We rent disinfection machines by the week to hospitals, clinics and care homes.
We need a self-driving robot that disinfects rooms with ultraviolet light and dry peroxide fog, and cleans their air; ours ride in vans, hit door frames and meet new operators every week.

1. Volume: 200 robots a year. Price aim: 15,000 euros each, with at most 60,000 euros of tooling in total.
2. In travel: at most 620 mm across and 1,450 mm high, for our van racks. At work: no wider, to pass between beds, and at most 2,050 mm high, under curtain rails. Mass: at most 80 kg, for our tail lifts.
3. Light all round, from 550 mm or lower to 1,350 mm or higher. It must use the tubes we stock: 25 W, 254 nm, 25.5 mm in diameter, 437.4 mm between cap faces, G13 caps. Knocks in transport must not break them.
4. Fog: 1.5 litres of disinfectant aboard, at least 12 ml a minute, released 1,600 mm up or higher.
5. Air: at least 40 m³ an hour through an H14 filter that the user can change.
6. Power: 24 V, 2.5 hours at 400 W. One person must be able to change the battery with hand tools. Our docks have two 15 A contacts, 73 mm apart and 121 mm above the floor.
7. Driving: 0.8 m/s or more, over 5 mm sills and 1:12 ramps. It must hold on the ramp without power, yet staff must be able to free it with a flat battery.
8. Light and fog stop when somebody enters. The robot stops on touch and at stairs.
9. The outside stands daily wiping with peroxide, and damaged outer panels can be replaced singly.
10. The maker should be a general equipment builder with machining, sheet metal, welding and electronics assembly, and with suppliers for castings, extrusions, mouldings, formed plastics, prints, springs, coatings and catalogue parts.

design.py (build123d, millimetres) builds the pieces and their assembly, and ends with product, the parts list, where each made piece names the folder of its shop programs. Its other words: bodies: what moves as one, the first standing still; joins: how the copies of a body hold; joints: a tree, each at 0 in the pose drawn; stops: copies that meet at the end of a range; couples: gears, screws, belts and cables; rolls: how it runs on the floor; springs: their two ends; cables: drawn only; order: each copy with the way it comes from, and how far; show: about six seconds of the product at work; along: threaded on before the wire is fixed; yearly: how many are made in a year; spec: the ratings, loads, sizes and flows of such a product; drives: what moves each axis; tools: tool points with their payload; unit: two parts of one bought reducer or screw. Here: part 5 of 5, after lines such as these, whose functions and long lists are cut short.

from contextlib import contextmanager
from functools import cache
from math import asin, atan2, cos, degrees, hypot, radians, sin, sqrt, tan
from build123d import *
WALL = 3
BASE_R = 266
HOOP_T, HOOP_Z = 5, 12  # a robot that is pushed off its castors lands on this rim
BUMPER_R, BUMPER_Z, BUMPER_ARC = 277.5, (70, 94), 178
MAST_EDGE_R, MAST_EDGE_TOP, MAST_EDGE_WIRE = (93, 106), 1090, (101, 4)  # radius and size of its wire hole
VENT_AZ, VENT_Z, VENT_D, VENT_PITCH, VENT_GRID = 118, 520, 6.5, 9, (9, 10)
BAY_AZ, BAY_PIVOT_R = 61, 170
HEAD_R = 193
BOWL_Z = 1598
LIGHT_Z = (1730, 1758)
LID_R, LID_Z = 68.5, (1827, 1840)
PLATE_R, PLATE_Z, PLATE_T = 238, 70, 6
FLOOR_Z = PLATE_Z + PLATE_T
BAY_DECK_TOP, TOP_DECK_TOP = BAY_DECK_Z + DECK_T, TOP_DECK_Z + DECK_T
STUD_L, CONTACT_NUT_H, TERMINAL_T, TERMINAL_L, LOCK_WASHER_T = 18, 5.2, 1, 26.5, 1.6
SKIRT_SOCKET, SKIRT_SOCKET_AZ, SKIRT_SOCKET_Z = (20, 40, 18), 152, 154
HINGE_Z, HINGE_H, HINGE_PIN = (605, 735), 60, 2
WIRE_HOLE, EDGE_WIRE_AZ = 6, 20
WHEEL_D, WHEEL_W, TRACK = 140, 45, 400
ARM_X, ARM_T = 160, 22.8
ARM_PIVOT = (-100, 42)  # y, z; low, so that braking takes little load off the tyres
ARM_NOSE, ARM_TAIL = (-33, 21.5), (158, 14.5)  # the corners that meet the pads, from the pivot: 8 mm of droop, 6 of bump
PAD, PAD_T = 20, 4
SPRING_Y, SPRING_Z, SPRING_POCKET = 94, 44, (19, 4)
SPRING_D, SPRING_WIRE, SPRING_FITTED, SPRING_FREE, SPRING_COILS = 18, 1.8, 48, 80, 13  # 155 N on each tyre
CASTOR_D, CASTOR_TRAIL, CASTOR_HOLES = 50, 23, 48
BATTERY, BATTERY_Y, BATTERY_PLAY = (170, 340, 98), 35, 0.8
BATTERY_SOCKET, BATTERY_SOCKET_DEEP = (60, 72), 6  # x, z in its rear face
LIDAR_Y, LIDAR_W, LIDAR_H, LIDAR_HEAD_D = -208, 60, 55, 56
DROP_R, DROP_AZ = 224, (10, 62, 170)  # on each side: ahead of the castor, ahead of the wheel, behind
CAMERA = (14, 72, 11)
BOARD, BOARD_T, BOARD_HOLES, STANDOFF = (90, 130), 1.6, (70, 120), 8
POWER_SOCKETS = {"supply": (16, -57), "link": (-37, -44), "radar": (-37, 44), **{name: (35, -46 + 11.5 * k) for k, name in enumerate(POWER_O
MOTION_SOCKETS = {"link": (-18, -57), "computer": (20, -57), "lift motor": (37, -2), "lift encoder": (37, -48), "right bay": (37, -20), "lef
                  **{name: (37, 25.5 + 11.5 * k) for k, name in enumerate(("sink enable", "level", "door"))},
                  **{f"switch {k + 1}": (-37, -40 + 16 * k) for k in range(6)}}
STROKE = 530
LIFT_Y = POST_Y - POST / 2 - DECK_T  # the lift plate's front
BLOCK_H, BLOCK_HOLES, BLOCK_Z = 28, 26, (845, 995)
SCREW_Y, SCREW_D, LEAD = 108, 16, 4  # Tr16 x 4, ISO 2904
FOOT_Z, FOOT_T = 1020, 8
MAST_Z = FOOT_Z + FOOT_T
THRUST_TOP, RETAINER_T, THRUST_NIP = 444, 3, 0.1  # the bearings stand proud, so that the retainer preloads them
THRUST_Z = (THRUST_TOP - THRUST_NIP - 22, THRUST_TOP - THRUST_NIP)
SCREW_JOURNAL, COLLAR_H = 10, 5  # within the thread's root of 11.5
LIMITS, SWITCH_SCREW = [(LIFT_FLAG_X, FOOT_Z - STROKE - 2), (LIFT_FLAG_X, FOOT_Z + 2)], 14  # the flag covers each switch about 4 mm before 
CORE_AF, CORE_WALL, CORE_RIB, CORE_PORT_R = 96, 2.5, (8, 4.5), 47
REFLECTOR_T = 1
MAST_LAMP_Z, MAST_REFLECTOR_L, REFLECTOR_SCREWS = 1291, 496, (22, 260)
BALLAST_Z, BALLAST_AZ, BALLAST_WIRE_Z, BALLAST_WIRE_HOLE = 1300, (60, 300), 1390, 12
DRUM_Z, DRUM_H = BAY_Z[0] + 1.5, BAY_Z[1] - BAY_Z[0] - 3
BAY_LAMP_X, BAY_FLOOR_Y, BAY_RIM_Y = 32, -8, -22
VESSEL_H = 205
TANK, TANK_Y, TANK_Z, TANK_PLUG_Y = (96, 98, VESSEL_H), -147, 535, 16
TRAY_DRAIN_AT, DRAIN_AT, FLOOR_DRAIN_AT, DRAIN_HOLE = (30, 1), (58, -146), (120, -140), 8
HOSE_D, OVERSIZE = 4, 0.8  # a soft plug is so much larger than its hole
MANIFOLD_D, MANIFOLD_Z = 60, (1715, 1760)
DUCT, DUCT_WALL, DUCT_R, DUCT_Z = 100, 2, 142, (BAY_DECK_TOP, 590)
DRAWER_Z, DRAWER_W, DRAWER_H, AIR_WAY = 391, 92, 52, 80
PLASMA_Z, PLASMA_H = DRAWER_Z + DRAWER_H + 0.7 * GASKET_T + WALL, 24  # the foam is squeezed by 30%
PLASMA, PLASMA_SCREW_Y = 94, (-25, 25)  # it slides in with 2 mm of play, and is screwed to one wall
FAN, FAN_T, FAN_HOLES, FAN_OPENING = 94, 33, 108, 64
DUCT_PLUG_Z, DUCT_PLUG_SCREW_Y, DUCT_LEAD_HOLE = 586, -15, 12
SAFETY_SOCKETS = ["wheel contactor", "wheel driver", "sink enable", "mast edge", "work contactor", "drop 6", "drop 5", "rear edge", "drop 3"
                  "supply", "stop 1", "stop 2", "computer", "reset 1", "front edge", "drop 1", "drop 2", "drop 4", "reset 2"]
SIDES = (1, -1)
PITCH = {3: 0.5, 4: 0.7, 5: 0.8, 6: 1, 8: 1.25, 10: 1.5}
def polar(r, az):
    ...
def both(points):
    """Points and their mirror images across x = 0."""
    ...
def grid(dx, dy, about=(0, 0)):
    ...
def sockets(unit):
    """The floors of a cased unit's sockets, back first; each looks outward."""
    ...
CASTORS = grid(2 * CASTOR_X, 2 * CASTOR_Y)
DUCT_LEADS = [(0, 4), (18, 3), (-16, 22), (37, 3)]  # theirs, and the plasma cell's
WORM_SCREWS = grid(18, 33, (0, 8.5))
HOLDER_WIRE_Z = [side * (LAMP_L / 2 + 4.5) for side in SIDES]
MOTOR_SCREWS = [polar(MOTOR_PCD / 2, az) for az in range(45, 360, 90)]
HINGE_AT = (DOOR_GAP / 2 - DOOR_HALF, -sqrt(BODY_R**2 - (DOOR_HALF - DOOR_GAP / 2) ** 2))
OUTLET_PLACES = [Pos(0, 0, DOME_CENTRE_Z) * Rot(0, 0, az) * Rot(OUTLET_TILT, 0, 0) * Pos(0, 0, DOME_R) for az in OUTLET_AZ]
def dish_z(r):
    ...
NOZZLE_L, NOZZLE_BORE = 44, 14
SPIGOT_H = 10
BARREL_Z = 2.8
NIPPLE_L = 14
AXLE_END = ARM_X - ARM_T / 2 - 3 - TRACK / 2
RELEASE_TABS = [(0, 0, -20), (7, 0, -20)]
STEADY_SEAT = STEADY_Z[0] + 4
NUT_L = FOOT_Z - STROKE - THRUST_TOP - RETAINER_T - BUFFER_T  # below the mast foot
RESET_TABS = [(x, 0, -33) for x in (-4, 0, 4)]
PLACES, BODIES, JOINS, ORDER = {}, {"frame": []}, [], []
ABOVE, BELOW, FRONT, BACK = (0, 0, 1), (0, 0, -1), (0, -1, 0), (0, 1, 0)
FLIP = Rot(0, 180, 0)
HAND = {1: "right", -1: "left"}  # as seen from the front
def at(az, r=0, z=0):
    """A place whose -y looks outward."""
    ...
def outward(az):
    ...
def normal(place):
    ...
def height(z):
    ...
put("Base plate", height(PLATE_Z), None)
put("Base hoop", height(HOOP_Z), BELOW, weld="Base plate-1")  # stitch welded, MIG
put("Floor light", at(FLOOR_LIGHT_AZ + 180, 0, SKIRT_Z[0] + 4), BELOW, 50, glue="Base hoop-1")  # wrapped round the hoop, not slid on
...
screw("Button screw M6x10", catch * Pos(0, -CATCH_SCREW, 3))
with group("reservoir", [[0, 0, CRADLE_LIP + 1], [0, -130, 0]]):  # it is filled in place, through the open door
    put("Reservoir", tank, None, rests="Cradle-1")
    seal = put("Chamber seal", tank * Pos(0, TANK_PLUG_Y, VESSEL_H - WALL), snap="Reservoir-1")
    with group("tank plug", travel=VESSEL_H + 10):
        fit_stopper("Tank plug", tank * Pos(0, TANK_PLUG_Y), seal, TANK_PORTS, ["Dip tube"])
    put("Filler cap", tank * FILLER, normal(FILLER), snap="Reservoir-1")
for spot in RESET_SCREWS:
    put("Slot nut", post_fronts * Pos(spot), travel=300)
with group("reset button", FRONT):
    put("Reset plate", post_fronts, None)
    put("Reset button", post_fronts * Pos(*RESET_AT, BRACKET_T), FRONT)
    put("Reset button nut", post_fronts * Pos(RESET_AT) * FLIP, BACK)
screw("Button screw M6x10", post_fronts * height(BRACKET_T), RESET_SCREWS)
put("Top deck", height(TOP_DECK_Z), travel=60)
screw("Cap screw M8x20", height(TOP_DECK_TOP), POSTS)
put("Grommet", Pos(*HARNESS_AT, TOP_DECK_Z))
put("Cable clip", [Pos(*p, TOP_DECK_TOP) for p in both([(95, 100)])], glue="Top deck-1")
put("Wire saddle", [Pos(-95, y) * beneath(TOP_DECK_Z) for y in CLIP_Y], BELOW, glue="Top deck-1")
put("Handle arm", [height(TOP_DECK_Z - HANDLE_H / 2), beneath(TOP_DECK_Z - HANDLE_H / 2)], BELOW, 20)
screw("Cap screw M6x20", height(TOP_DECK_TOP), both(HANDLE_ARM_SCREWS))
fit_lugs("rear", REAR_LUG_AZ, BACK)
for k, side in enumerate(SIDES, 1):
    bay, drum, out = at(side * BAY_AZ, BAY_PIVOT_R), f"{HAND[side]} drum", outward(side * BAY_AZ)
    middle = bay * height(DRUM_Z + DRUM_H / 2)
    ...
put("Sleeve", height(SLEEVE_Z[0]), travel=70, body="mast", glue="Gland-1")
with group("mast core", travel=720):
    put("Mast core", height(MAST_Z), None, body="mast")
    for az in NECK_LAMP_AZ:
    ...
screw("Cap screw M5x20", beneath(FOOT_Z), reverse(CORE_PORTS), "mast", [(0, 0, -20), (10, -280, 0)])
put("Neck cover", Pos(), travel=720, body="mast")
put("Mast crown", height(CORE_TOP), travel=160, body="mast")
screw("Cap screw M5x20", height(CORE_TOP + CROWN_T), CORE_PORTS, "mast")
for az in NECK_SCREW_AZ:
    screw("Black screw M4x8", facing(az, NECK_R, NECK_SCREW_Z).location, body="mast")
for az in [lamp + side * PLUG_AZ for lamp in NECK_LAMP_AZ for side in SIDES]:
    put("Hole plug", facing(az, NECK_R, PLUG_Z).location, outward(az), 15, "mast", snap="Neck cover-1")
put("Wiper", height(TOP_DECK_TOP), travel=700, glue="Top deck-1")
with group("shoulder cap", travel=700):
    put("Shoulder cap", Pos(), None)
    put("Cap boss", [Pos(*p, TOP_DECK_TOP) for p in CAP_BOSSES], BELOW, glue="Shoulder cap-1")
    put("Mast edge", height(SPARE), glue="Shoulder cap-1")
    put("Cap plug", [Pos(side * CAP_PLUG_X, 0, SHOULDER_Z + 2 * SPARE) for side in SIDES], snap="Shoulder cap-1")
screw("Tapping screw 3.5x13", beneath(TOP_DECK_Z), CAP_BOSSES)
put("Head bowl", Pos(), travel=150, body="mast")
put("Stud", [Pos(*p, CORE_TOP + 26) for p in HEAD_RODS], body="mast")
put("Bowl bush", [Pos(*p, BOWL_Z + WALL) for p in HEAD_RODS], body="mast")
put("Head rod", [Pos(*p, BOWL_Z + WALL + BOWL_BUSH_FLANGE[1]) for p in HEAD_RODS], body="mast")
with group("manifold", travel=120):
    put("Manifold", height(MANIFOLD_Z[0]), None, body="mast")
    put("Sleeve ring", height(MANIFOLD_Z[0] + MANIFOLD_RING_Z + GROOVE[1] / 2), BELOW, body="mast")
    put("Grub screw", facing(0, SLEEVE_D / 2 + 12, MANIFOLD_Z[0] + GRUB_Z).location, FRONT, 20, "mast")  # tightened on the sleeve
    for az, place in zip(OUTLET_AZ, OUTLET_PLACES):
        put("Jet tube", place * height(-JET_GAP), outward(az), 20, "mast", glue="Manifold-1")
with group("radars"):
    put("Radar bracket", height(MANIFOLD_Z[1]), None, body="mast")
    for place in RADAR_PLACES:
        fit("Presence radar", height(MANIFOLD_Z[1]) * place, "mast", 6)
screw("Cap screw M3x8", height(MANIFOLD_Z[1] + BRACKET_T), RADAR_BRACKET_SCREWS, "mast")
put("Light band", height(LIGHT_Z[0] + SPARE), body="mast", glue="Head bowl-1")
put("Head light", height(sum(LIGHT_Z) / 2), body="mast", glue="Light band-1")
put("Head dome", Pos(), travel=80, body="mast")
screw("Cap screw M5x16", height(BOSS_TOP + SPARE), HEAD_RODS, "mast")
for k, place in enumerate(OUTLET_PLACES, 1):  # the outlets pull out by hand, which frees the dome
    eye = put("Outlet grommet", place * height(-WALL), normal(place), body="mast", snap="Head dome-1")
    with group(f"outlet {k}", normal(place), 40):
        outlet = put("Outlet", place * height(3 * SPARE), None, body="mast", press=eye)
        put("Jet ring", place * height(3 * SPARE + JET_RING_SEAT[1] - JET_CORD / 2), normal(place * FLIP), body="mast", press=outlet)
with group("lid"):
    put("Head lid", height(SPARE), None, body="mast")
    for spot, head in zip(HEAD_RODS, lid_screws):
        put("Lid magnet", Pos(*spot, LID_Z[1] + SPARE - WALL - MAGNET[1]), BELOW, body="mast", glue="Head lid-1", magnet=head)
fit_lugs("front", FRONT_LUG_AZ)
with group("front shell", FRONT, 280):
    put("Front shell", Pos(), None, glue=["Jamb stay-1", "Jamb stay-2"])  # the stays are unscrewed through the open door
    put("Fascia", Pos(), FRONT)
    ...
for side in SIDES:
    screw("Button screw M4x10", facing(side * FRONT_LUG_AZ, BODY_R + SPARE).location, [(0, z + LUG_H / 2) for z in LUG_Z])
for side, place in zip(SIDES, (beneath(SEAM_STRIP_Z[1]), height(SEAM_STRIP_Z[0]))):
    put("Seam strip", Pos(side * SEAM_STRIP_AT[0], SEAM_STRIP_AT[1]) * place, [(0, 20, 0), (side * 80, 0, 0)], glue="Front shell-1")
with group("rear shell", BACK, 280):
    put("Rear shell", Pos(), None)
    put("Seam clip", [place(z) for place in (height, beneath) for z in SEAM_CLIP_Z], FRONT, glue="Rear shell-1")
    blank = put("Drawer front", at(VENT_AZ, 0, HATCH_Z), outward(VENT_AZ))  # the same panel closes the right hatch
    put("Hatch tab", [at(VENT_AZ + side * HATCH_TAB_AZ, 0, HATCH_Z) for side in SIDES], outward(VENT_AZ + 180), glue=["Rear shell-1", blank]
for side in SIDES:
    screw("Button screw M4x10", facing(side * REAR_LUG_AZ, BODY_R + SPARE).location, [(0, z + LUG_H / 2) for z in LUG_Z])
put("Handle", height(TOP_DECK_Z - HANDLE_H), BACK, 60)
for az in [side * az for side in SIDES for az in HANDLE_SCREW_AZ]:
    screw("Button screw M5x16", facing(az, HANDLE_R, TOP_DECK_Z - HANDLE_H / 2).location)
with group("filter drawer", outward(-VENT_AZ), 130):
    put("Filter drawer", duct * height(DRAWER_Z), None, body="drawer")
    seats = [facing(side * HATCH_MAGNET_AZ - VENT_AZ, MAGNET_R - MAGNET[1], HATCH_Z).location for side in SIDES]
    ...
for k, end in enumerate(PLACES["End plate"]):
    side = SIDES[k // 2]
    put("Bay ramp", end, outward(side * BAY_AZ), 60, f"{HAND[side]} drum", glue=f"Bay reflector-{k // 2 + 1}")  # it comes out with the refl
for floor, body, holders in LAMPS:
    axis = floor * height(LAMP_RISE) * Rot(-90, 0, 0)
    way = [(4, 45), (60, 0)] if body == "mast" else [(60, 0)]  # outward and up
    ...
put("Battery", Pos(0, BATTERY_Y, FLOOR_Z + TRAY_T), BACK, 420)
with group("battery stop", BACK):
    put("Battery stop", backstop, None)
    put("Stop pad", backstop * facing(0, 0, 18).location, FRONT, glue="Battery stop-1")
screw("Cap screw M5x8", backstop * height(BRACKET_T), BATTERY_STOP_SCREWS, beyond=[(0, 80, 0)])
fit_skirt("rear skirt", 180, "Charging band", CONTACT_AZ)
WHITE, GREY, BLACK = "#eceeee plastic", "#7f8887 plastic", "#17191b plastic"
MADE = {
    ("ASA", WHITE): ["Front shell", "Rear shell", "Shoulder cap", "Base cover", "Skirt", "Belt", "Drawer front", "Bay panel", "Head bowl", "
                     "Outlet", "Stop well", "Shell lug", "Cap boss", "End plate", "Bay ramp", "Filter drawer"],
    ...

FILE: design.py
def bought(name, finish, material, grams, *threads):
    return {"bought": name, "finish": finish, "material": material, "grams": grams, **({"threads": [t for row in threads for t in row]} if threads else {})}


def thread(d, z0, z1, points=((0, 0),), male=False, pitch=None):
    return [{"male": male, "d": d, "pitch": pitch or PITCH[d], "from": [*p, z0], "to": [*p, z1]} for p in points]


HUB_MOTOR = "brushless hub motor 5.5 inch, 24 V 150 W, 4 N m, with 1024-line encoder, spring-applied brake 4 N m and tyre"
CASTOR = "instrument castor 50 x 20, swivelling, 70 high, trail 23, plate 60 x 60, 40 kg"
RAIL = "profile rail and carriages 15, standard, 750 long, 11.4 kN"
LEAD_SCREW = "trapezoidal lead screw Tr16 x 4 with bronze flange nut, ends machined, with thrust collar"
LIFT_MOTOR = "planetary gear motor 42 mm, 24 V, 420 rpm, 0.8 N m, with encoder"
WORM_MOTOR = "self-locking worm gear motor 24 V 10 rpm, 1 N m, shaft 6 mm"
THRUST_BEARING = "angular contact ball bearing pair 7000 DF, 10 x 26 x 16"
LAMP = "germicidal lamp G25T8, 25 W, 254 nm"
STOP_BUTTON = "emergency stop switch for a 22 mm hole, mushroom 40 mm, twist release, two NC contacts"
RADIAL_FAN = "centrifugal fan 97 x 94 x 33 with brushless motor, 24 V 39 W, 1280 Pa, 97 m3/h"  # about 45 m3/h through the filter
STANDARDS = {"Cap": "ISO4762", "Button": "ISO7380", "Black": "ISO7380", "Tapping": "TAPPING"}
BOUGHT = {
    **{name: {"bought": f"{STANDARDS[name.split()[0]]} {name.split()[-1]}"} for name in PLACES if " screw " in name},
    "Black screw M4x8": {"bought": "ISO7380 M4x8", "finish": "blackened steel"},
    "Set screw": {"bought": "ISO4026 M4x5"},
    "Grub screw": {"bought": "ISO4026 M5x12"},
    "Stud": {"bought": "ROD M5x25"},
    "Contact nut": {"bought": "ISO4032 M6", "material": "brass", "finish": "brass"},
    "Lock washer": bought("spring lock washer DIN 127 M6", "stainless steel", "stainless steel", 0.8),
    "Ring terminal": bought("insulated ring terminal M6, 4 to 6 mm2", "yellow plastic", "copper", 2),
    "Lug insert": {"bought": "INSERT M4x8"},
    "Gland shim": bought("shim ring DIN 988 35 x 45 x 1", "stainless steel", "stainless steel", 5),
    "Cross pin": {**bought("slotted spring pin ISO 8752 4 x 30, heavy duty, 11.24 kN", "blackened steel", "spring steel", 1.8), "flexible": True},
    "Hinge pin": {"bought": "ISO2338 2x60"},
    "Flag pin": {"bought": "ISO2338 6x16"},
    "Stop pin": {"bought": "ISO2338 6x20"},
    "Riser ring": {"bought": "ORING 25x2", "material": "rubber FKM"},
    "Sleeve ring": {"bought": "ORING 30x2", "material": "rubber FKM"},
    "Jet ring": {"bought": "ORING 10x1.5", "material": "rubber FKM"},
    "Circlip": {**bought("shaft circlip DIN 471 35 x 1.5, groove 33 x 1.6", "blackened steel", "spring steel", 4), "flexible": True},
    "Lid magnet": {"bought": "MAGNET 10x2"},
    "Bay inner ring": {"bought": "BEARING 6902"},
    "Bay outer ring": {"bought": "BEARING 6902"},
    "Steady inner ring": {"bought": "BEARING 6000"},
    "Steady outer ring": {"bought": "BEARING 6000"},
    "Thrust inner ring": bought(THRUST_BEARING, "steel", "bearing steel", 15),
    "Thrust outer ring": bought(THRUST_BEARING, "steel", "bearing steel", 30),
    "Arm bush": bought("flanged plain bush 12 x 14 x 9, flange 20, plastic", "dark grey plastic", "pa6", 1),
    "Arm shim": bought("shim ring 12 x 18 x 1, steel, DIN 988", "steel", "steel", 1.1),
    "Arm circlip": {**bought("shaft circlip DIN 471 12 x 1, groove 11.5 x 1.1", "blackened steel", "spring steel", 0.5), "flexible": True},
    "Slot nut": bought("T-nut M6 with spring ball, for 30 series profile", "zinc steel", "mild steel", 8, thread(6, -0.7, -7)),
    "Standoff": bought("brass board spacer M3 x 8, male and female", "brass", "brass", 1.7, thread(3, 0, -6, male=True), thread(3, STANDOFF, 2)),
    "Hole plug": bought("hole plug 10 mm, flat head 13, panel 0.8 to 3.2", WHITE, "pa66", 0.5),
    "Hoop plug": bought("hole plug 10 mm, flat head 13, panel 3.2 to 6.4", WHITE, "pa66", 0.5),
    "Cap plug": bought("flat cover plug for a 16 mm hole, head 21, panel 2 to 3.5", WHITE, "pa66", 0.9),
    "Grommet": bought("quick-fit grommet for a 40 mm hole, 40 x 32, 6 mm panel", "black rubber", "rubber", 9),
    "Cable clip": bought("self-adhesive cable clip, opening 9 x 8.5", "white plastic", "pa66", 0.6),
    "Wire saddle": bought("self-adhesive wire saddle, opening 9 x 18.5", "white plastic", "pa66", 0.7),
    "Small grommet": bought("quick-fit grommet for a 20 mm hole, 20 x 15, 6 mm panel", "black rubber", "rubber", 3),
    "Outlet grommet": bought("silicone sealing sleeve for a 20 mm hole and a 16 mm stem, 3 mm wall", "grey rubber", "silicone", 2),
    "Chamber seal": bought("tank seal for a 30 mm hole and a 25 mm tube, 3 mm wall", "grey rubber", "silicone", 4),
    "Lid seal": bought("tank seal for a 68 mm hole and a 63 mm tube, 3 mm wall", "grey rubber", "silicone", 9),
    "Drain spigot": bought("push-in tank spigot for an 8 mm hole, 3 mm wall", "grey rubber", "silicone", 1),

    "Lead seal": bought("sealing grommet for a 12 mm hole and a 3 mm lead, 6 mm panel", "grey rubber", "silicone", 1),
    "Hose nipple": bought("hose fitting M5 with union nut, hose 4 x 2.5, straight, stainless", "stainless steel", "stainless steel 316", 5, thread(5, 0, -5, male=True)),
    "Wheel stator": bought(HUB_MOTOR, "steel", "steel", 1500),
    "Wheel brake": bought(HUB_MOTOR, "steel", "steel", 420),
    "Wheel rotor": bought(HUB_MOTOR, "aluminium", "aluminium", 1050),
    "Tyre": bought(HUB_MOTOR, "dark grey rubber", "polyurethane", 250),
    "Castor plate": bought(CASTOR, "zinc steel", "zinc steel", 86),
    "Castor fork": bought(CASTOR, "zinc steel", "zinc steel", 93),
    "Castor wheel": bought(CASTOR, "grey rubber", "rubber", 33),
    "Battery": bought("LiFePO4 battery pack 25.6 V 40 Ah with BMS protection and thermistor", "#2b4a7a plastic", "lithium cells", 9000),
    "Converter": bought("DC-DC converter 24 V to 12 V 120 W", "aluminium", "aluminium", 260),
    "Contactor": bought("DC contactor 50 A with precharge and mirror contact, coil 24 V 4 W", BLACK, "pa66", 300),
    "Safety controller": bought("two-channel safety controller 24 V 3 W, with delayed outputs and monitored reset", "yellow plastic", "pc", 150),
    "Skirt junction": bought("junction box with keyed sockets, 20 A", BLACK, "pa66", 35),
    "Skirt socket": bought("keyed socket, 2 poles of 20 A and 10 signal poles, with adhesive base", BLACK, "pa66", 20),
    "Brake release": bought("rectangular rocker switch 21 x 15, cut-out 19.2 x 13, 1-pole, 6 A", BLACK, "pa66", 5),
    "Brake reserve": bought("DC buffer module 24 V 0.8 Ah, NiMH, with its charger and a 2 A fuse", GREY, "abs", 320),
    "Brake relay": bought("relay module with forcibly guided contacts 3 A, coil 24 V 1 W", GREY, "pa66", 60),
    "Reset button": bought("momentary push button 16 mm, 24 V 3 A", "stainless steel", "stainless steel", 16, thread(16, 0, -15, male=True, pitch=1)),
    "Reset button nut": bought("panel nut M16 x 1 of the push button", "nickel", "brass", 2.4, thread(16, 0, 3, pitch=1)),
    "Depth camera": bought("infrared stereo depth camera module, 87 x 58 degrees, 5 V 2 W", BLACK, "aluminium", 25),
    "Main fuse": bought("MIDI fuse 40 A 32 V in its holder", BLACK, "pa66", 40),
    "Control fuse": bought("blade fuse 5 A 32 V in its holder", BLACK, "pa66", 15),
    "Charge guard": bought("blocking diode with fuse 20 A 32 V", BLACK, "aluminium", 45),
    "Drop sensor": bought("infrared drop sensor 5 V", BLACK, "abs", 6),
    "Computer": bought("fanless navigation computer 12 V 25 W", "#3b4046 paint", "aluminium", 600),
    "Wheel driver": bought("dual hub motor servo driver 24 V, 2 x 15 A, 30 A peak, with stop input and two brake outputs", "#3b4046 paint", "aluminium", 430),
    "Radio": bought("Wi-Fi and lift radio module 12 V 4 W", BLACK, "abs", 60),
    "Speaker": bought("voice warning module with speaker 12 V 3 W", BLACK, "abs", 50),
    "Gyro": bought("gyro sensor module 5 V", "red paint", "aluminium", 15),
    "Dust sensor": bought("PM2.5 dust sensor 5 V", "#3a6ea8 paint", "abs", 42),
    "Peroxide sensor": bought("hydrogen peroxide sensor 5 V", GREY, "abs", 25),
    "Humidity sensor": bought("humidity sensor 5 V", "white plastic", "abs", 5),
    "Presence radar": bought("24 GHz presence sensor, 120 degrees, 24 V 0.5 W, whose contact opens on a person or a fault", BLACK, "abs", 8),
    "Ballast": bought("electronic ballast 24 V for two T8 tubes", "aluminium", "aluminium", 180),
    "Single ballast": bought("electronic ballast 24 V for one T8 tube", "aluminium", "aluminium", 140),
    "Dosing pump": bought("two-channel reversible peristaltic pump 24 V 6 W, to 100 ml/min, with union nuts", GREY, "pa66", 280),
    "Chain plug": bought("12-pole keyed connector with cable chain end bracket, 10 A", BLACK, "pa66", 20),
    "Lidar": bought("2D lidar sensor 905 nm, 270 degrees, 12 V 4 W", BLACK, "pc", 250, thread(3, 0, 6, both([(LIDAR_W / 3, 0)]))),
    "Sonar": bought("ultrasonic sensor 18 mm, 5 V", BLACK, "abs", 10),
    "Charging contact": bought("charging contact stud M6, 20 A", "nickel", "brass", 10, thread(6, 0, -STUD_L, male=True)),
    "Safety edge": bought("self-adhesive safety edge 24 x 11.5, 845 long", "black rubber", "rubber", 207),
    "Mast edge": bought("self-adhesive miniature safety edge 14 x 8, made up as a ring", "#d5d8d8 rubber", "rubber", 45),
    "Floor light": bought("self-adhesive amber LED strip 24 V 7 W", "#f0b040 plastic", "silicone", 55),
    "Head light": bought("self-adhesive blue LED strip 24 V 6 W", "#3a70ff plastic", "silicone", 35),
    "Rail": bought(RAIL, "ground steel", "bearing steel", 1090),
    "Rail block": bought(RAIL, "ground steel", "bearing steel", 180, thread(4, BLOCK_H, BLOCK_H - 5, grid(BLOCK_HOLES, BLOCK_HOLES))),
    "Lead screw": bought(LEAD_SCREW, "steel", "steel C45", 780, thread(SCREW_D, COLLAR_H, STEADY_SEAT - THRUST_TOP, male=True, pitch=LEAD), thread(SCREW_JOURNAL, -15, -35, male=True, pitch=0.75)),
    "Thrust collar": bought(LEAD_SCREW, "ground steel", "bearing steel", 4),
    "Lead nut": bought(LEAD_SCREW, "bronze", "bronze", 230, thread(SCREW_D, 3, -NUT_L, pitch=LEAD)),
    "Lock nut": bought("bearing lock nut M10 x 0.75 with collar", "blackened steel", "steel", 15, thread(SCREW_JOURNAL, 0, -16, pitch=0.75)),
    "Coupling": bought("clamp coupling 20 x 26, bores 8 and 8", "aluminium", "aluminium", 18),
    "Lift motor": bought(LIFT_MOTOR, "zinc steel", "zinc steel", 720, thread(4, 0, -8, MOTOR_SCREWS)),
    "Lift motor shaft": bought(LIFT_MOTOR, "steel", "steel C45", 12),
    "Worm motor": bought(WORM_MOTOR, "zinc steel", "zinc steel", 160, thread(3, 0, -5, WORM_SCREWS)),
    "Worm motor shaft": bought(WORM_MOTOR, "steel", "steel C45", 8),
    "Limit switch": bought("flat inductive proximity sensor 24 V, range 2.5 mm", "#e07a1e plastic", "pbt", 4),
    "Lamp tube": bought(LAMP, "#bfeaff plastic", "glass", 62),
    "Lamp cap": bought(LAMP, "aluminium", "aluminium", 4),
    "Lamp holder": bought("G13 lamp holder with spring clip contacts", "white plastic", "pbt", 9),
    "Stop body": bought(STOP_BUTTON, BLACK, "pa6", 14, thread(22, -0.5, -13, male=True, pitch=1.5)),
    "Stop head": bought(STOP_BUTTON, "#a81c28 plastic", "pa6", 14),
    "Stop nut": bought(STOP_BUTTON, GREY, "pa6", 4, thread(22, 0, -6, pitch=1.5)),
    "Stop contacts": bought(STOP_BUTTON, GREY, "pa6", 28),
    "Power button": bought("ring-lit latching push button 22 mm, 24 V 5 A", "stainless steel", "stainless steel", 35, thread(22, 0, -18, male=True, pitch=1)),
    "Power button nut": bought("panel nut M22 x 1 of the push button", "nickel", "brass", 4, thread(22, 0, -2.5, pitch=1)),
    "Door catch": bought("magnetic catch with reed contact, 20 N", BLACK, "abs", 18),
    "Filler cap": bought("vented bung for a 30 mm mouth", "#2b5fb0 rubber", "silicone", 9),
    "Atomiser": bought("immersion ultrasonic atomiser, three discs 1.7 MHz, 900 ml/h, 24 V 75 W, with dry-run cut-out", "stainless steel", "stainless steel 316", 280),
    "Level sensor": bought("capacitive level sensor 5 V on a self-adhesive foam back", BLACK, "abs", 8),
    "Fog blower": bought("air blower 24 V 10 W, 120 l/min at 400 Pa", "#3b4046 paint", "aluminium", 300),
    "Filter": bought("mini-pleat HEPA filter H14 with a carbon layer, 86 x 86 x 48", "white plastic", "glass fibre", 80),
    "Plasma cell": bought("barrier discharge plasma cell with its generator, 24 V 10 W", "#c9b98f plastic", "pbt", 240,
                          [{"male": False, "d": 3, "pitch": 0.5, "from": [PLASMA / 2, y, PLASMA_H / 2], "to": [PLASMA / 2 - 8, y, PLASMA_H / 2]} for y in PLASMA_SCREW_Y]),
    "Fan frame": bought(RADIAL_FAN, BLACK, "pbt", 120),
    "Fan rotor": bought(RADIAL_FAN, "dark grey plastic", "pbt", 70),
}


def hinge_joint(name, on, moves, point, axis, span=None, **more):
    return {"name": name, "type": "hinge", "on": on, "moves": moves, "at": point, "axis": axis, **({"range": span} if span else {}), **more}


def slide_joint(name, moves, point, axis, span, **more):
    return {"name": name, "type": "slide", "on": "frame", "moves": moves, "at": point, "axis": axis, "range": span, **more}


def swing_to_pad(corner):
    """The angle at which a corner of the swing arm meets its pad."""
    x, y = abs(corner[0]), corner[1]
    return degrees(asin((PLATE_Z - PAD_T - ARM_PIVOT[1]) / hypot(x, y)) - atan2(y, x))


SWING = [-swing_to_pad(ARM_NOSE), swing_to_pad(ARM_TAIL)]
ACROSS = (1, 0, 0)


# ---- Cables and hoses. An end is two points: where the lead is fast, and where it may begin to bend.
# The harness is tied to posts and decks about every 150 mm, and sleeved where a hole has no grommet; ties and sleeves are left out
RED, DARK, SIGNAL, LAMP_WIRE, HOSE = "red rubber", "black rubber", "grey rubber", "white rubber", "#d8d2b8 rubber"
CABLES = []


def end(copy, point, way, straight=15):
    piece, number = copy.rsplit("-", 1)
    place = PLACES[piece][int(number) - 1]
    return [(place * Pos(Vector(point) + Vector(way) * out)).position for out in (0, straight)]


def socket(copy, k=0, straight=15):
    floor = sockets(copy.rsplit("-", 1)[0])[k]
    return end(copy, floor.position, normal(floor), straight)


def power(name):
    return end("Power board-1", (*POWER_SOCKETS[name], BOARD_T), ABOVE, 20)


def motion(name):
    return end("Motion board-1", (*MOTION_SOCKETS[name], BOARD_T), ABOVE, 20)


def pole(side, k):
    """One of three contacts in the battery's discharge (side = 1) or charge socket."""
    return end("Battery-1", (side * BATTERY_SOCKET[0] + 10 * k, BATTERY[1] / 2 - BATTERY_SOCKET_DEEP, BATTERY_SOCKET[1]), BACK, 21)


def lead(d, finish, start, stop, *corners, body="frame", moving=0):
    """A lead over corners, rounded to three diameters; its first points, or all, move with body."""
    points = [*start, *map(Vector, corners), *stop[::-1]]
    legs = [b - a for a, b in zip(points, points[1:])]
    marks = [(0, points[0], legs[0])]
    for k, (a, b) in enumerate(zip(legs, legs[1:]), 1):
        room = min(a.length / (1.1 if k == 1 else 2.1), b.length / (1.1 if k == len(legs) - 1 else 2.1))
        cut = min(3 * d * tan(radians(a.get_angle(b) / 2)), room)
        marks += [(k, points[k] - a.normalized() * cut, a), (k, points[k] + b.normalized() * cut, b)] if cut > 0.5 else [(k, points[k], b)]
    marks.append((len(legs), points[-1], legs[-1]))
    CABLES.append({"d": d, "finish": finish, "through": [["frame" if 0 < moving <= k else body, [round(v, 1) for v in p], [round(v, 3) for v in way.normalized()]] for k, p, way in marks]})


def within(place, *points):
    return [(place * Pos(p)).position for p in points]


def around(*places):
    """Places are (r, az, z)."""
    return [Vector(*polar(r, az), z) for r, az, z in places]


def safety(name):
    return socket("Safety controller-1", SAFETY_SOCKETS.index(name))


def contactor(name, k, straight=20):
    """One feeds the wheels; the other the work: lift, bays, lamps, fog and air."""
    return socket({"wheel": "Contactor-1", "work": "Contactor-2"}[name], k, straight)


def junction(k, straight=15):
    return socket("Skirt junction-1", k, straight)


def fitting(k):
    return end(f"Hose nipple-{k}", (0, 0, NIPPLE_L), ABOVE)


def pump(side, y):
    return end("Dosing pump-1", (side * 20, y, 26), (side, 0, 0))


def out_of_duct(start, k):
    return [*start, *within(plug, (*DUCT_LEADS[k], -24))]


# Supply
lead(5, RED, pole(1, 1), socket("Main fuse-1", 1, 22), (75, 220, 105), (115, 205, 105))
lead(5, RED, socket("Main fuse-1", 0, 28), contactor("wheel", 3, 41), (143, 188, 130), (125, 165, 190), (125, 80, 190), (-135, 80, 190))
lead(5, RED, socket("Main fuse-1", 2, 20), contactor("work", 5, 42), (143, 180, 125), (134, 160, 197))
lead(5, RED, contactor("wheel", 0, 36), socket("Wheel driver-1", 4), (-140, 100, 227), (-58, 108, 222), (-58, 108, 259))
lead(5, RED, contactor("work", 2, 36), end("Power board-1", (POWER_SOCKETS["supply"][0] + 3.6, POWER_SOCKETS["supply"][1], BOARD_T), ABOVE, 25), (140, 100, 227), (-10, 100, 222), (-10, 180, 222), (-10, 180, 460))
lead(5, DARK, pole(1, -1), socket("Wheel driver-1", 3), (50, 220, 225), (50, 105, 225), (50, 105, 260), (50, 50, 260))
lead(5, DARK, pole(1, 0), end("Power board-1", (POWER_SOCKETS["supply"][0] - 3.6, POWER_SOCKETS["supply"][1], BOARD_T), ABOVE, 25), (60, 220, 215), (60, 175, 215), (0, 175, 215), (0, 175, 460), (-70, 175, 460), (-70, 175, 535), (-10, 175, 535))
lead(4, RED, junction(5), socket("Charge guard-1", 0), (65, 155, 230), (-60, 155, 230), (-60, 125, 230), (-60, 125, 255))
lead(4, RED, socket("Charge guard-1", 1), pole(-1, 1), (-50, 120, 255), (-50, 120, 210), (-50, 220, 210))
lead(4, DARK, junction(0), pole(-1, -1), (70, 215, 230), (-60, 215, 230))
lead(3, DARK, pole(-1, 0), contactor("wheel", 4), (-100, 215, 150), (-100, 30, 150), (-135, 30, 195))
lead(3, DARK, contactor("wheel", 5), socket("Converter-1", 2), (-150, -20, 196), (-140, -50, 231), (-140, -140, 231), (-140, -140, 115), (-70, -140, 115))
lead(5, RED, socket("Main fuse-1", 3, 22), socket("Control fuse-1", 1), (120, 168, 208), (120, 115, 208), (65, 115, 208), (65, 115, 250))
lead(3, RED, socket("Control fuse-1", 0), end("Power button-1", (5, 0, -32), BELOW), (25, 155, 255), (25, 45, 255), (0, 45, 255), (0, 45, 345), (0, -50, 345), (0, -50, 370), (75, -50, 370), (75, -135, 370), (75, -135, 915), (5, -135, 915))
lead(3, RED, end("Power button-1", (-5, 0, -32), BELOW), socket("Converter-1", 1), (-30, -135, 905), (-75, -135, 905), (-75, -135, 370), (-75, -75, 370), (0, -75, 370), (0, -75, 295), (-35, -75, 295), (-35, -145, 295), (-35, -145, 140))
lead(5, DARK, socket("Converter-1", 0), socket("Computer-1", 14), (15, -140, 90), (-35, -140, 90), (-35, -140, 260), (5, -140, 260), (5, -165, 260), (30, -165, 260))

# Safety circuit
lead(3, RED, end("Power button-1", (0, 5, -32), BELOW), safety("supply"), (30, -155, 910), (55, -155, 910), (55, -155, 400), (10, -155, 400), (10, -70, 400), (10, -70, 350), (40, -70, 350), (40, -140, 350), (40, -140, 230), (40, -115, 230))
lead(3, SIGNAL, end("Stop contacts-1", (5, -10, -47), BELOW), safety("stop 1"), (50, -135, 995), (80, -135, 995), (80, -135, 370), (80, -65, 370), (10, -65, 370), (10, -65, 290), (10, -115, 290), (10, -115, 250), (35, -115, 250), (35, -140, 250), (35, -140, 230))
lead(3, SIGNAL, end("Stop contacts-1", (-5, -10, -47), BELOW), safety("stop 2"), (-45, -135, 1000), (-80, -135, 1000), (-80, -135, 370), (-80, -70, 370), (-5, -70, 370), (-5, -70, 290), (-5, -115, 290), (35, -115, 290), (35, -115, 255), (35, -140, 255), (35, -140, 225))
lead(4, SIGNAL, safety("wheel contactor"), contactor("wheel", 1), (0, 30, 200), (-135, 30, 200))
lead(4, SIGNAL, safety("work contactor"), contactor("work", 1), (90, 30, 216))
for k in (0, 1):
    lead(2, SIGNAL, end("Reset button-1", RESET_TABS[k], BELOW, 10), safety(f"reset {k + 1}"), (-70, -130, 802), (-70, -135, 380), (-70, -70, 380), (-5, -70, 380), (-5, -70, 295),
         (-35, -115, 295), (-35, -140, 275), (-35, -140, 222), (0, -100, 222))
lead(3, SIGNAL, safety("wheel driver"), socket("Wheel driver-1", 7), (20, 110, 225), (-50, 110, 225), (-50, 110, 250), (-195, 110, 250), (-195, 70, 250))
lead(3, SIGNAL, safety("computer"), socket("Computer-1", 10), (5, -140, 230), (-35, -140, 230), (-35, -140, 250))
lead(3, SIGNAL, within(at(EDGE_WIRE_AZ, BASE_R, BUMPER_Z[0] + 10), (0, 0), (0, 20)), safety("front edge"), (90, -110, 80), (90, -110, 195))
lead(3, SIGNAL, junction(3), safety("rear edge"), (125, 35, 230), (90, 35, 230))
lead(3, SIGNAL, socket("Drop sensor-1"), safety("drop 1"), (28, -150, 63), (28, -150, 190), (30, -120, 190))
lead(3, SIGNAL, socket("Drop sensor-2"), safety("drop 2"), (-28, -150, 63), (-28, -150, 185), (25, -120, 185))
lead(3, SIGNAL, socket("Drop sensor-3", 0, 17), safety("drop 3"), *around((DROP_R - 21, DROP_AZ[1], 185)), (105, 20, 185))
lead(3, SIGNAL, socket("Drop sensor-4", 0, 17), safety("drop 4"), *around((DROP_R - 21, -DROP_AZ[1], 185)), (-130, -112, 185), (-30, -112, 185))
lead(3, SIGNAL, socket("Drop sensor-5"), safety("drop 5"), (30, 130, 63), (70, 25, 63), (105, 25, 63), (105, 25, 185), (70, 25, 185))
lead(3, SIGNAL, socket("Drop sensor-6"), safety("drop 6"), (-30, 130, 63), (-70, 25, 63), (-105, 25, 63), (-105, 25, 185), (-40, 25, 185))
lead(2.5, SIGNAL, end("Mast edge-1", (0, MAST_EDGE_WIRE[0], dish_z(MAST_EDGE_WIRE[0])), BELOW, 17), safety("mast edge"), (-5, 175, 1065), (-5, 175, 1045), (-48, 174, 1045), (-48, 178, 400),
     (5, 182, 400), (5, 182, 215), (45, 140, 215), (45, 50, 227))
lead(3, SIGNAL, safety("sink enable"), motion("sink enable"), (30, 140, 222), (8, 180, 222), (8, 180, 410), (-37, 184, 440), (-37, 195, 770))


# Rear skirt: its five leads end in one socket. The harness that plugs in there hangs in a loop beside the battery, long enough to set the skirt aside.
def skirt_socket(side, y, z):
    return end("Skirt socket-1", (side * SKIRT_SOCKET[0] / 2, y, z), (side, 0, 0))


lead(4, RED, end("Ring terminal-1", (TERMINAL_L, 0, BARREL_Z), ACROSS), skirt_socket(-1, 8.5, 8))
lead(4, DARK, end("Ring terminal-2", (TERMINAL_L, 0, BARREL_Z), ACROSS, 22), skirt_socket(-1, 15.5, 8), *around((252, 174, 170)))
lead(3, SIGNAL, end("Sonar-4", (0, 0, -20), BELOW, 10), skirt_socket(1, -10, 14), *around((233, 140, 144)))
lead(3, SIGNAL, end("Sonar-5", (0, 0, -20), BELOW, 10), skirt_socket(-1, -2, 14), *around((233, 220, 152), (245, 200, 152), (245, 180, 152)))
lead(3, SIGNAL, within(at(180 + EDGE_WIRE_AZ, BASE_R, BUMPER_Z[0] + 10), (0, 0), (0, 20)), skirt_socket(-1, -12, 14), *around((246, 200, 142), (245, 180, 142)))
lead(7, DARK, end("Skirt socket-1", (0, 0, SKIRT_SOCKET[2]), ABOVE), junction(4, 25), (110, 40, 154), (110, 40, 226))


def from_wheel(k, beside=0):
    """Up from the axle's end, then forward in a free length that bends as the arm swings."""
    start = [p + (0, beside, 0) for p in end(f"Wheel stator-{k}", (0, 0, AXLE_END), BELOW, 17)]
    return [*start, start[1] + (0, 0, 40), start[1] + (0, ARM_PIVOT[0], 40)]


# Brakes: the relay gives their coils either to the wheel driver or, with the rocker on, to the reserve
lead(3, RED, socket("Control fuse-1", 2), socket("Brake reserve-1", 3), (52, 120, 258), (52, 120, 200), (-127, 100, 200), (-127, 8, 200))
lead(3, DARK, contactor("wheel", 2), socket("Brake reserve-1", 2))
lead(2, RED, end("Brake release-1", RELEASE_TABS[0], BELOW), socket("Brake reserve-1", 0), (135, 15, 255), (60, 15, 255), (60, 105, 255), (60, 105, 223), (60, 50, 223), (-53, 50, 223))
lead(2, RED, end("Brake release-1", RELEASE_TABS[1], BELOW), socket("Brake relay-1", 0), (145, 0, 250), (75, 0, 250), (75, 110, 250), (60, 110, 250), (60, 110, 228), (100, 60, 228))
lead(2, DARK, socket("Brake reserve-1", 1), socket("Brake relay-1", 3), (-53, -7, 200), (110, -7, 200))
lead(3, SIGNAL, socket("Brake relay-1", 4, 30), safety("brake relay"), (90, 20, 217))
lead(4, DARK, socket("Brake relay-1", 1), socket("Wheel driver-1", 6), (125, 86, 226), (-50, 86, 226), (-50, 115, 226), (-50, 115, 252), (-205, 115, 252))
lead(3, DARK, from_wheel(1, 4.5), socket("Brake relay-1", 5), (128, -95, 198), (140, -7, 198), body="right swing arm", moving=3)
lead(3, DARK, from_wheel(2, 4.5), socket("Brake relay-1", 2, 22), (-128, -95, 190), (-128, -62, 190), (148, -62, 190), (148, 0, 190), body="left swing arm", moving=3)

# Drives and loads
lead(5, DARK, from_wheel(1), socket("Wheel driver-1", 1, 20), (130, -100, 230), (130, -140, 230), (35, -140, 230), (35, -140, 355), (35, 20, 355), (-98, 20, 355), body="right swing arm", moving=3)
lead(5, DARK, from_wheel(2), socket("Wheel driver-1", 2, 20), (-130, -145, 135), (-40, -145, 135), (-40, -145, 295), (-40, 35, 295), (-98, 35, 295), body="left swing arm", moving=3)
lead(5, DARK, power("link"), motion("link"), (-10, 170, 520), (-10, 170, 690))
lead(5, DARK, end("Lift motor-1", (0, -20.5, -95), FRONT), motion("lift motor"), (25, 75, 265), (25, 170, 265), (0, 170, 265), (0, 170, 375), (45, 170, 375), (45, 170, 743))
lead(3, SIGNAL, end("Lift motor-1", (0, -18, -111), FRONT), motion("lift encoder"), (25, 75, 250), (25, 170, 250), (-5, 170, 250), (-5, 170, 385), (40, 170, 385), (40, 170, 695))
lead(3, DARK, end("Worm motor-1", (0, 62.5, -12.5), BACK), motion("right bay"), (80, -45, 250), (60, -45, 250), (60, 165, 250), (60, 165, 275), (0, 165, 275), (0, 165, 375), (45, 165, 375), (45, 165, 725), (45, 190, 725), (-35, 190, 725))
lead(3, DARK, end("Worm motor-2", (0, 62.5, -12.5), BACK), motion("left bay"), (-80, 130, 325), (-80, 130, 270), (-10, 130, 270), (-10, 170, 270), (-10, 170, 385), (-45, 170, 385), (-45, 170, 680), (-15, 170, 680), (-15, 170, 709))
lead(5, DARK, end("Fog blower-1", (22, 0, 32), ACROSS), power("fog"), (35, 100, 250), (35, 165, 250), (-5, 165, 250), (-5, 165, 375), (-45, 165, 375))
lead(4, DARK, end("Fog blower-1", (22, 0, 44), ACROSS), end("Atomiser-1", (0, 0, VESSEL_H + 12), ABOVE), (15, 60, 250), (70, 60, 250), (70, 60, 350), (70, 125, 350), (70, 125, 470), (105, 125, 470))
lead(3, DARK, socket("Dosing pump-1"), power("pump"), (0, -115, 455), (-60, -115, 455), (-60, 75, 455), (-60, 75, 600), (-85, 75, 600), (-85, 175, 600), (-85, 175, 565), (-55, 175, 565), (-55, 195, 565), (-35, 195, 565))
lead(3, DARK, end("Floor light-1", (*polar(PLATE_R + HOOP_T + 2, 174), 10), ABOVE, 28), power("floor light"), (-170, 185, 145), (-170, 185, 230), (-5, 185, 230), (-5, 185, 480))
lead(3, DARK, end("Fan frame-1", (3 - FAN / 2, 0, FAN_T - 8), (-1, 0, 0), 11), power("fan"), (-145, 15, 315), (-70, 15, 315), (-70, 130, 315), (-70, 130, 370), (-90, 130, 370), (-90, 180, 370), (-90, 180, 535))
lead(3, DARK, out_of_duct(within(plug, (*DUCT_LEADS[3], DUCT_PLUG_Z - PLASMA_Z - PLASMA_H)), 3), power("plasma"), (-85, 155, 605), (-85, 180, 605), (-65, 180, 605))

# Sensors and bus
lead(4, SIGNAL, end("Lidar-1", (0, LIDAR_W / 2, 32), BACK), socket("Computer-1", 12), (0, -145, 220), (35, -145, 220), (35, -145, 290), (-25, -145, 290), (-25, -120, 290), (-25, -120, 260))
lead(3, SIGNAL, socket("Gyro-1"), socket("Computer-1", 13), (45, -130, 250), (45, -130, 280), (45, -150, 280), (15, -150, 280), (15, -150, 260))
lead(3, SIGNAL, socket("Radio-1"), socket("Computer-1", 0), (55, 5, 255), (55, 5, 280), (55, -20, 280), (55, -20, 260))
lead(3, SIGNAL, socket("Speaker-1", 0, 11), socket("Computer-1", 4), (-120, -25, 280), (-120, -45, 280), (-55, -45, 280), (-55, -45, 260), (-55, -20, 260))
lead(3, SIGNAL, out_of_duct(socket("Dust sensor-1"), 0), socket("Computer-1", 8), (-90, 20, 610), (-90, 20, 370), (-10, 20, 370), (-10, -60, 370), (-10, -60, 295), (-10, -20, 295))
lead(3, SIGNAL, out_of_duct(socket("Peroxide sensor-1"), 1), socket("Computer-1", 3), (-70, 105, 605), (-70, 125, 605), (-70, 125, 250), (-70, 5, 250))
lead(3, SIGNAL, out_of_duct(socket("Humidity sensor-1"), 2), socket("Computer-1", 2), (-95, 10, 610), (-95, 10, 375), (-5, 10, 375), (-5, -50, 375), (-5, -50, 290), (-5, -20, 290))
lead(3, SIGNAL, socket("Wheel driver-1", 0), socket("Computer-1", 9), (-105, 5, 300), (-30, 5, 300), (-30, 5, 275))
lead(3, SIGNAL, motion("computer"), socket("Computer-1", 7), (-20, 185, 690), (0, 185, 690), (0, 185, 255), (-25, 185, 255), (-25, 85, 255), (-25, 85, 295), (-25, 40, 295), (0, 40, 295), (0, 40, 275))
lead(3, SIGNAL, end("Sonar-1", (0, 0, -20), BELOW), socket("Computer-1", 17), (0, -175, 120), (-40, -175, 120), (-40, -140, 120), (-40, -140, 275), (0, -140, 275))
lead(3, SIGNAL, end("Sonar-2", (0, 0, -20), BELOW), socket("Computer-1", 19), (145, -145, 120), (40, -145, 120), (40, -145, 275), (40, -165, 275), (10, -165, 275), (10, -140, 275), (30, -140, 275))
lead(3, SIGNAL, end("Sonar-3", (0, 0, -20), BELOW), socket("Computer-1", 15), (-45, -175, 120), (-45, -140, 120), (-45, -140, 230), (-45, 120, 230), (-45, 120, 265), (-80, 120, 265), (-80, 120, 320), (-80, -100, 320), (-30, -100, 320), (-30, -120, 320))
lead(3, SIGNAL, junction(2), socket("Computer-1", 5), (65, 215, 225), (65, 110, 225), (65, 110, 250), (65, 15, 250))

lead(3, SIGNAL, junction(1), socket("Computer-1", 6), (90, 220, 225), (55, 220, 225), (55, 125, 225), (55, 125, 250), (55, 0, 250))
over_hinge = [*end("Depth camera-1", (0, -CAMERA[1] / 2, -5), FRONT), *map(Vector, [(-45, -208, 616), (-95, -181, 616), (-95, -181, 570), (-100, -165, 500)])]  # it hangs slack here
lead(3, SIGNAL, over_hinge, socket("Computer-1", 16), (-85, -150, 445), (-85, -150, 370), (-85, -65, 370), (-10, -65, 370), (-10, -65, 350), (-10, -120, 350), body="door", moving=4)
lead(3, SIGNAL, end("Level sensor-1", (0, 15, 3), BACK, 20), motion("level"), (-50, -95, 600), (-50, -95, 460), (-50, 0, 460), (-100, 0, 460), (-100, 0, 595), (-100, 175, 595), (-100, 175, 780), (-55, 175, 780))
lead(3, SIGNAL, end("Door catch-1", (0, 10, 5), BACK), motion("door"), (65, -175, 1045), (30, -175, 1045), (30, -95, 1045), (-95, -95, 1045), (-95, 175, 1045), (-55, 175, 1045), (-55, 175, 795), (-55, 195, 795), (-35, 195, 795))
switches = [end(f"Limit switch-{k}", (0, SWITCH_SCREW + 5, 1.5), (0, 1, 0.3), 12) for k in range(1, 7)]
lead(2.5, SIGNAL, switches[0], motion("switch 1"), (130, -20, 370), (85, -20, 370), (85, -20, 385), (85, 25, 385), (85, 25, 450), (85, 175, 450), (85, 175, 700), (70, 175, 700))
lead(2.5, SIGNAL, switches[1], motion("switch 2"), (100, -90, 370), (100, 10, 370), (100, 10, 385), (100, 25, 385), (100, 25, 460), (100, 175, 460), (100, 175, 720), (65, 175, 720))
lead(2.5, SIGNAL, switches[2], motion("switch 3"), (-95, 5, 370), (-95, 5, 595), (-95, 175, 595), (-95, 175, 730))
lead(2.5, SIGNAL, switches[3], motion("switch 4"), (-145, 15, 370), (-145, 15, 600), (-100, 15, 600), (-100, 175, 600), (-100, 175, 560), (-10, 175, 560), (-10, 195, 560), (-10, 195, 755), (35, 195, 755))
lead(2.5, SIGNAL, switches[4], motion("switch 5"), (90, 130, 452), (90, 178, 452), (90, 178, 770), (55, 178, 770), (55, 195, 770), (35, 195, 770))
lead(2.5, SIGNAL, switches[5], motion("switch 6"), (85, 130, 975), (85, 130, 805), (85, 175, 805), (85, 175, 785), (55, 175, 785), (55, 195, 785), (35, 195, 785))

# Hoses: one channel of the pump fills the bath, the other draws off what stands above its level; run backward, the pump empties the bath.
# All eight ends have union nuts, and the hoses stay above the bay deck. The drip tray drains to the floor.
lead(HOSE_D, HOSE, fitting(3), pump(-1, -35), (57, -134, 775), (57, -134, 470), (30, -134, 470), (35, -182, 470))
lead(HOSE_D, HOSE, pump(1, -35), fitting(1), (-45, -165, 460), (-45, 30, 460), (105, 30, 460), (105, 30, 485))
lead(HOSE_D, HOSE, fitting(2), pump(-1, -27), (145, 30, 485), (145, 30, 455), (45, 30, 455), (45, -150, 455))
lead(HOSE_D, HOSE, pump(1, -27), fitting(4), (-35, -174, 470), (-30, -134, 470), (-57, -134, 470), (-57, -134, 775))
lead(HOSE_D, HOSE, end("Drain spigot-1", (0, 0, WALL + SPIGOT_H), ABOVE), within(Pos(FLOOR_DRAIN_AT), (0, 0, PLATE_Z - 12), (0, 0, FLOOR_Z + 30)), (*DRAIN_AT, 315), (*DRAIN_AT, 210))


# Bay drums: the supply twists through half a turn in the hollow pivot
def through_pivot(k):
    middle = PLACES["Bay reflector"][k - 1]
    return [*socket(f"Ballast-{k}", 2, 20), *within(middle, (36, 22, 30), (36, 22, 240), (0, 8, 275), (0, 0, 300), (0, 0, DRUM_H / 2 + 71))]


lead(4, DARK, through_pivot(1), power("right bay"), (150, -80, 1090), (150, -50, 1090), (150, -50, 1065), (95, -50, 1065), (95, 170, 1065), (0, 170, 1065), (0, 170, 1035), (0, 145, 1035), (25, 145, 1035), (25, 145, 635), (-35, 145, 635), (-35, 195, 635), (-35, 195, 600), body="right drum", moving=6)
lead(4, DARK, through_pivot(2), power("left bay"), (-150, -80, 1090), (-150, -50, 1090), (-150, -50, 1065), (-95, -50, 1065), (-95, 170, 1065), (-5, 170, 1065), (-5, 170, 1045), (-45, 170, 1045), (-45, 170, 720), (-45, 190, 720), (-10, 190, 720), (-10, 190, 610), (-35, 190, 610), body="left drum", moving=6)
for k, side in enumerate(SIDES, 1):
    middle = PLACES["Bay reflector"][k - 1]
    for number, (x, z) in zip((1, 0, 3, 4), both([(BAY_LAMP_X, z) for z in HOLDER_WIRE_Z])):
        start = socket(f"Ballast-{k}", number, 16 if x > 0 else 11)
        lead(2.5, LAMP_WIRE, start, within(middle, (x, BAY_FLOOR_Y, z), (x, 9, z)), *within(middle, (32 if x > 0 else 27, 9, z / 2)), body=f"{HAND[side]} drum")

# Mast: a hanging loop of drag-chain cable, 430 long, rolls with the stroke; only its ends are given
lead(5, DARK, power("mast lamps"), socket("Chain plug-1", 0, 45), (-35, 180, 590), (90, 180, 590), (90, 180, 795), (90, 60, 795))
lead(3, DARK, power("head light"), end("Chain plug-1", (-3.5, 6, 8), BACK, 45), (85, 180, 525), (85, 115, 525), (165, 115, 525), (165, 115, 760))
lead(3, SIGNAL, power("radar"), end("Chain plug-1", (-11.5, 6, 8), BACK, 55), (35, 180, 610), (85, 180, 610), (85, 180, 775), (85, 70, 775))
chain_fixed, chain_moving = end("Chain plug-1", (-18, 0, 11), (-1, 0, 0), 28), end("Chain plug-2", (0, 0, 16), ABOVE)[0]
CABLES.append({"d": 9, "finish": DARK, "through": [*[["frame", tuple(p), BELOW] for p in chain_fixed], ["mast", tuple(chain_moving), ABOVE]]})


lead(4, DARK, socket("Chain plug-2", 3), socket("Ballast-3", 4), *around((66, 60, FOOT_Z - 10), (66, 60, MAST_Z + 30), (67, 33, MAST_Z + 100)), body="mast")
lead(4, DARK, socket("Chain plug-2", 2), socket("Single ballast-1", 2), *around((58, 60, FOOT_Z - 22), (66, 300, FOOT_Z - 14), (66, 300, MAST_Z + 30), (67, 273, MAST_Z + 100)), body="mast")
lead(3, DARK, socket("Chain plug-2", 0), around((HEAD_R - 6.5, 173, sum(LIGHT_Z) / 2), (HEAD_R - 20, 173, sum(LIGHT_Z) / 2)),
     *around((34, 100, FOOT_Z - 10), (34, 100, MAST_Z + 20), (31, 90, MAST_Z + 60), (31, 90, BOWL_Z + 16), (75, 110, BOWL_Z + 16), (170, 173, LIGHT_Z[0] - 25)), body="mast")
lead(3, SIGNAL, socket("Chain plug-2", 1, 20), socket("Presence radar-3", 0, 12),
     *around((36, 180, FOOT_Z - 16), (34, 220, FOOT_Z - 12), (34, 220, MAST_Z + 20), (31, 180, MAST_Z + 80), (31, 180, BOWL_Z + 20), (68, 164, MANIFOLD_Z[0] - 40)), body="mast")
for k in (3, 4, 1):  # the radars' contacts lie in series
    lead(3, SIGNAL, socket(f"Presence radar-{k}", 1), socket(f"Presence radar-{k % 4 + 1}", 0), body="mast")
for ballast, first, az, lamp_az in (("Ballast-3", 0, BALLAST_AZ[0], 0), ("Ballast-3", 2, BALLAST_AZ[0], 120), ("Single ballast-1", 0, BALLAST_AZ[1], 240)):
    for number, z in enumerate(sorted(HOLDER_WIRE_Z), first):
        across, up = 2.5 if number > 1 else -2.5, 2.5 if number % 2 else -2.5
        into_core = within(at(az, CORE_AF / 2, BALLAST_WIRE_Z + up), (-27 - 3 * number, -12 - across, 0), (across, -12 - across, 0), (across, 20, 0))
        holder = around((CORE_AF / 2 + REFLECTOR_T, lamp_az, MAST_LAMP_Z + z), (36, lamp_az, MAST_LAMP_Z + z))
        lead(2.5, LAMP_WIRE, socket(ballast, number, 11 + 3 * number), holder, *into_core, body="mast")


product = {
    "name": "UV and dry-fog disinfection robot",
    "yearly": 200,
    "pieces": {**{name: {"folder": name.lower().replace(" ", "_"), "material": material, "finish": finish} for (material, finish), names in MADE.items() for name in names}, **BOUGHT},
    "bodies": BODIES,
    "joins": JOINS,
    "joints": [
        slide_joint("lift", "mast", (0, LIFT_Y - BLOCK_H / 2, sum(BLOCK_Z) / 2), ABOVE, [-STROKE, 0]),
        hinge_joint("lead screw", "frame", "lead screw", (0, SCREW_Y, THRUST_Z[1]), ABOVE),
        *[hinge_joint(f"{HAND[s]} bay", "frame", f"{HAND[s]} drum", (*polar(BAY_PIVOT_R, s * BAY_AZ), BAY_DECK_TOP), (0, 0, s), [0, 180]) for s in SIDES],
        *[hinge_joint(f"{HAND[s]} suspension", "frame", f"{HAND[s]} swing arm", (s * ARM_X, *ARM_PIVOT), ACROSS, SWING) for s in SIDES],
        *[hinge_joint(f"{HAND[s]} wheel", f"{HAND[s]} swing arm", f"{HAND[s]} wheel", (s * TRACK / 2, 0, WHEEL_D / 2), ACROSS) for s in SIDES],
        *[hinge_joint(f"castor swivel {k}", "frame", f"castor fork {k}", (x, y, PLATE_Z - 8), ABOVE) for k, (x, y) in enumerate(CASTORS, 1)],
        *[hinge_joint(f"castor wheel {k}", f"castor fork {k}", f"castor wheel {k}", (x, y + CASTOR_TRAIL, CASTOR_D / 2), ACROSS) for k, (x, y) in enumerate(CASTORS, 1)],
        hinge_joint("door", "frame", "door", (*HINGE_AT, HINGE_Z[1] + HINGE_H / 2), BELOW, [0, 159], holds_by=["Door catch-1", "Strike plate-1"]),
        hinge_joint("fan", "frame", "fan rotor", tuple((fan * height(FAN_T - 10)).position), normal(fan)),
        slide_joint("filter drawer", "drawer", (*polar(DUCT_R, -VENT_AZ), DRAWER_Z), outward(-VENT_AZ), [0, 125], comes_out=True, holds_by=["Filter gasket-1", "Filter drawer-1"]),
        slide_joint("stop button", "stop head", tuple(stop.position), normal(stop * FLIP), [0, 5], holds_by=["Stop head-1", "Stop body-1"]),
    ],
    "stops": [
        {"joint": "lift", "at": -STROKE, "between": ["Lead nut-1", "Lift buffer-1"]},
        {"joint": "lift", "at": 0, "between": ["Mast foot-1", "Lift buffer-2"]},
        *[{"joint": f"{HAND[s]} suspension", "at": angle, "between": [f"Swing arm-{k + 1}", f"Stop pad-{2 * k + 1 + pad}"]}
          for k, s in enumerate(SIDES) for pad, angle in enumerate(SWING)],
    ],
    "couples": [{"follows": "lead screw", "drive": "lift", "ratio": -360 / LEAD, "between": ["Lead screw-1", "Lead nut-1"], "unit": True}],
    "springs": [{"copy": f"Wheel spring-{k}", "from": [f"{HAND[s]} swing arm", [s * ARM_X, SPRING_Y, SPRING_Z]], "to": ["frame", [s * ARM_X, SPRING_Y, SPRING_Z + SPRING_FITTED]]}
                for k, s in enumerate(SIDES, 1)],
    "rolls": {"along": FRONT, "wheels": [*[[f"{HAND[s]} wheel", f"Tyre-{k}"] for k, s in enumerate(SIDES, 1)], *[[f"castor wheel {k}", f"Castor wheel-{k}"] for k in (1, 2, 3, 4)]]},
    "drives": [
        *[{"joint": f"{HAND[s]} wheel", "by": [f"Wheel stator-{k}", f"Wheel rotor-{k}"], "rated": 4, "peak": 10, "speed": 820, "brake": True} for k, s in enumerate(SIDES, 1)],
        *[{"joint": f"{HAND[s]} bay", "by": [f"Worm motor-{k}", f"Worm motor shaft-{k}"], "rated": 1, "peak": 2, "speed": 48} for k, s in enumerate(SIDES, 1)],
        {"joint": "lift", "by": ["Lift motor-1", "Lift motor shaft-1"], "rated": 200, "peak": 400, "speed": 25},
        {"joint": "fan", "by": ["Fan frame-1", "Fan rotor-1"], "rated": 0.035, "peak": 0.07, "speed": 41000},
    ],
    "tools": [{"on": "Reservoir-1", "at": [0, TANK_Y, TANK_Z + TANK[2] / 2], "payload_kg": 1.5}],

    # Rails, all from the 25.6 V 40 Ah pack through the 40 A fuse:
    #   24 V steady, 2.5 A through the 5 A fuse: the brake reserve's charger; power button -> safety controller, and converter -> 12 V, 3 A: computer, lidar, radio, speaker;
    #     5 V from the computer: gyro, camera, air sensors, sonars.
    #   24 V switched, 14 A and 30 A peak: wheel contactor with precharge -> wheel driver.
    #   24 V switched, 16 A: work contactor with precharge -> power board -> motion board.
    # Charging, 15 A: contacts -> skirt socket and junction -> blocking diode and 20 A fuse -> the pack's charge socket, so that the contacts are dead off the dock.
    # Safety controller: it reads both channels of the stop button, both safety edges, the mast edge, the six drop sensors, the brake relay and the contactors' mirror contacts.
    #   The stop button opens the work contactor at once, stops the wheel driver, and opens the wheel contactor 0.8 s later; only the reset button behind the door closes them again.
    #   A safety edge or drop sensor stops the wheels while it is tripped. The mast edge drops the sink enable, so that the mast can only rise.
    #   Over the leads of sink enable and link it compares the break contacts of the two presence relays. If they differ, it opens the work contactor,
    #   and closes it again only when both relays have dropped.
    # Wheel driver: both hub motors (15 A peak each) with their encoders and, through the brake relay, their brakes (0.4 A each). The brakes close without power and hold 114 N,
    #   or 83 N on a damp floor; a 1:12 ramp asks 64. It stops in 0.4 m from 1 m/s, or 0.55 m when damp; that speed is allowed only forward and where camera and lidar
    #   see a free floor. Elsewhere it creeps at 0.05 m/s and stops in 3.3 mm, of the 5 that a safety edge gives.
    # Brake release, 0.85 A: reserve -> rocker -> brake relay -> both coils. It needs neither pack, fuses, power button nor contactor, lasts 50 minutes, and bars the motors.
    # Motion board: lift motor and its encoder, both bay motors (0.7 A), six limit switches, door contact, level sensor; RS-485 to the computer. The lift has 2 A rising.
    #   It sinks only through the sink enable relay, with 0.43 A: about 140 N with the mast's weight, and 180 N if the idle gear took none of that current.
    # Power board, each output fused: fan (1.7 A), plasma cell (0.4 A), pump (0.3 A, both ways), lights (0.6 A); and behind two relays in series, with forcibly guided contacts, whose coils run through all four radars,
    #   mast ballasts (3.5 A), bay ballasts (4.6 A), atomiser and blower (3.6 A).
    "cables": CABLES,
    "order": ORDER,
    "show": [
        {"move": {"lift": -STROKE, "left bay": 180, "right bay": 180}, "seconds": 1.5},
        {"move": {"roll": 500}, "seconds": 1.5},
        {"move": {"lift": 0, "left bay": 0, "right bay": 0}, "seconds": 2},
        {"light": True, "move": {"fan": 1440}, "seconds": 1.5},
    ],
    "spec": {"size": [None, 2 * BUMPER_R, LID_Z[1]], "grams": 70000, "volts": 24, "watts": 400, "run_hours": 2.5,
             "flows": [{"of": "air", "bar": 0.004, "in": tuple((nozzle * height(NOZZLE_L - 4)).position), "out": tuple((outlet * height(5)).position), "bore": 4} for outlet in OUTLET_PLACES]},
}
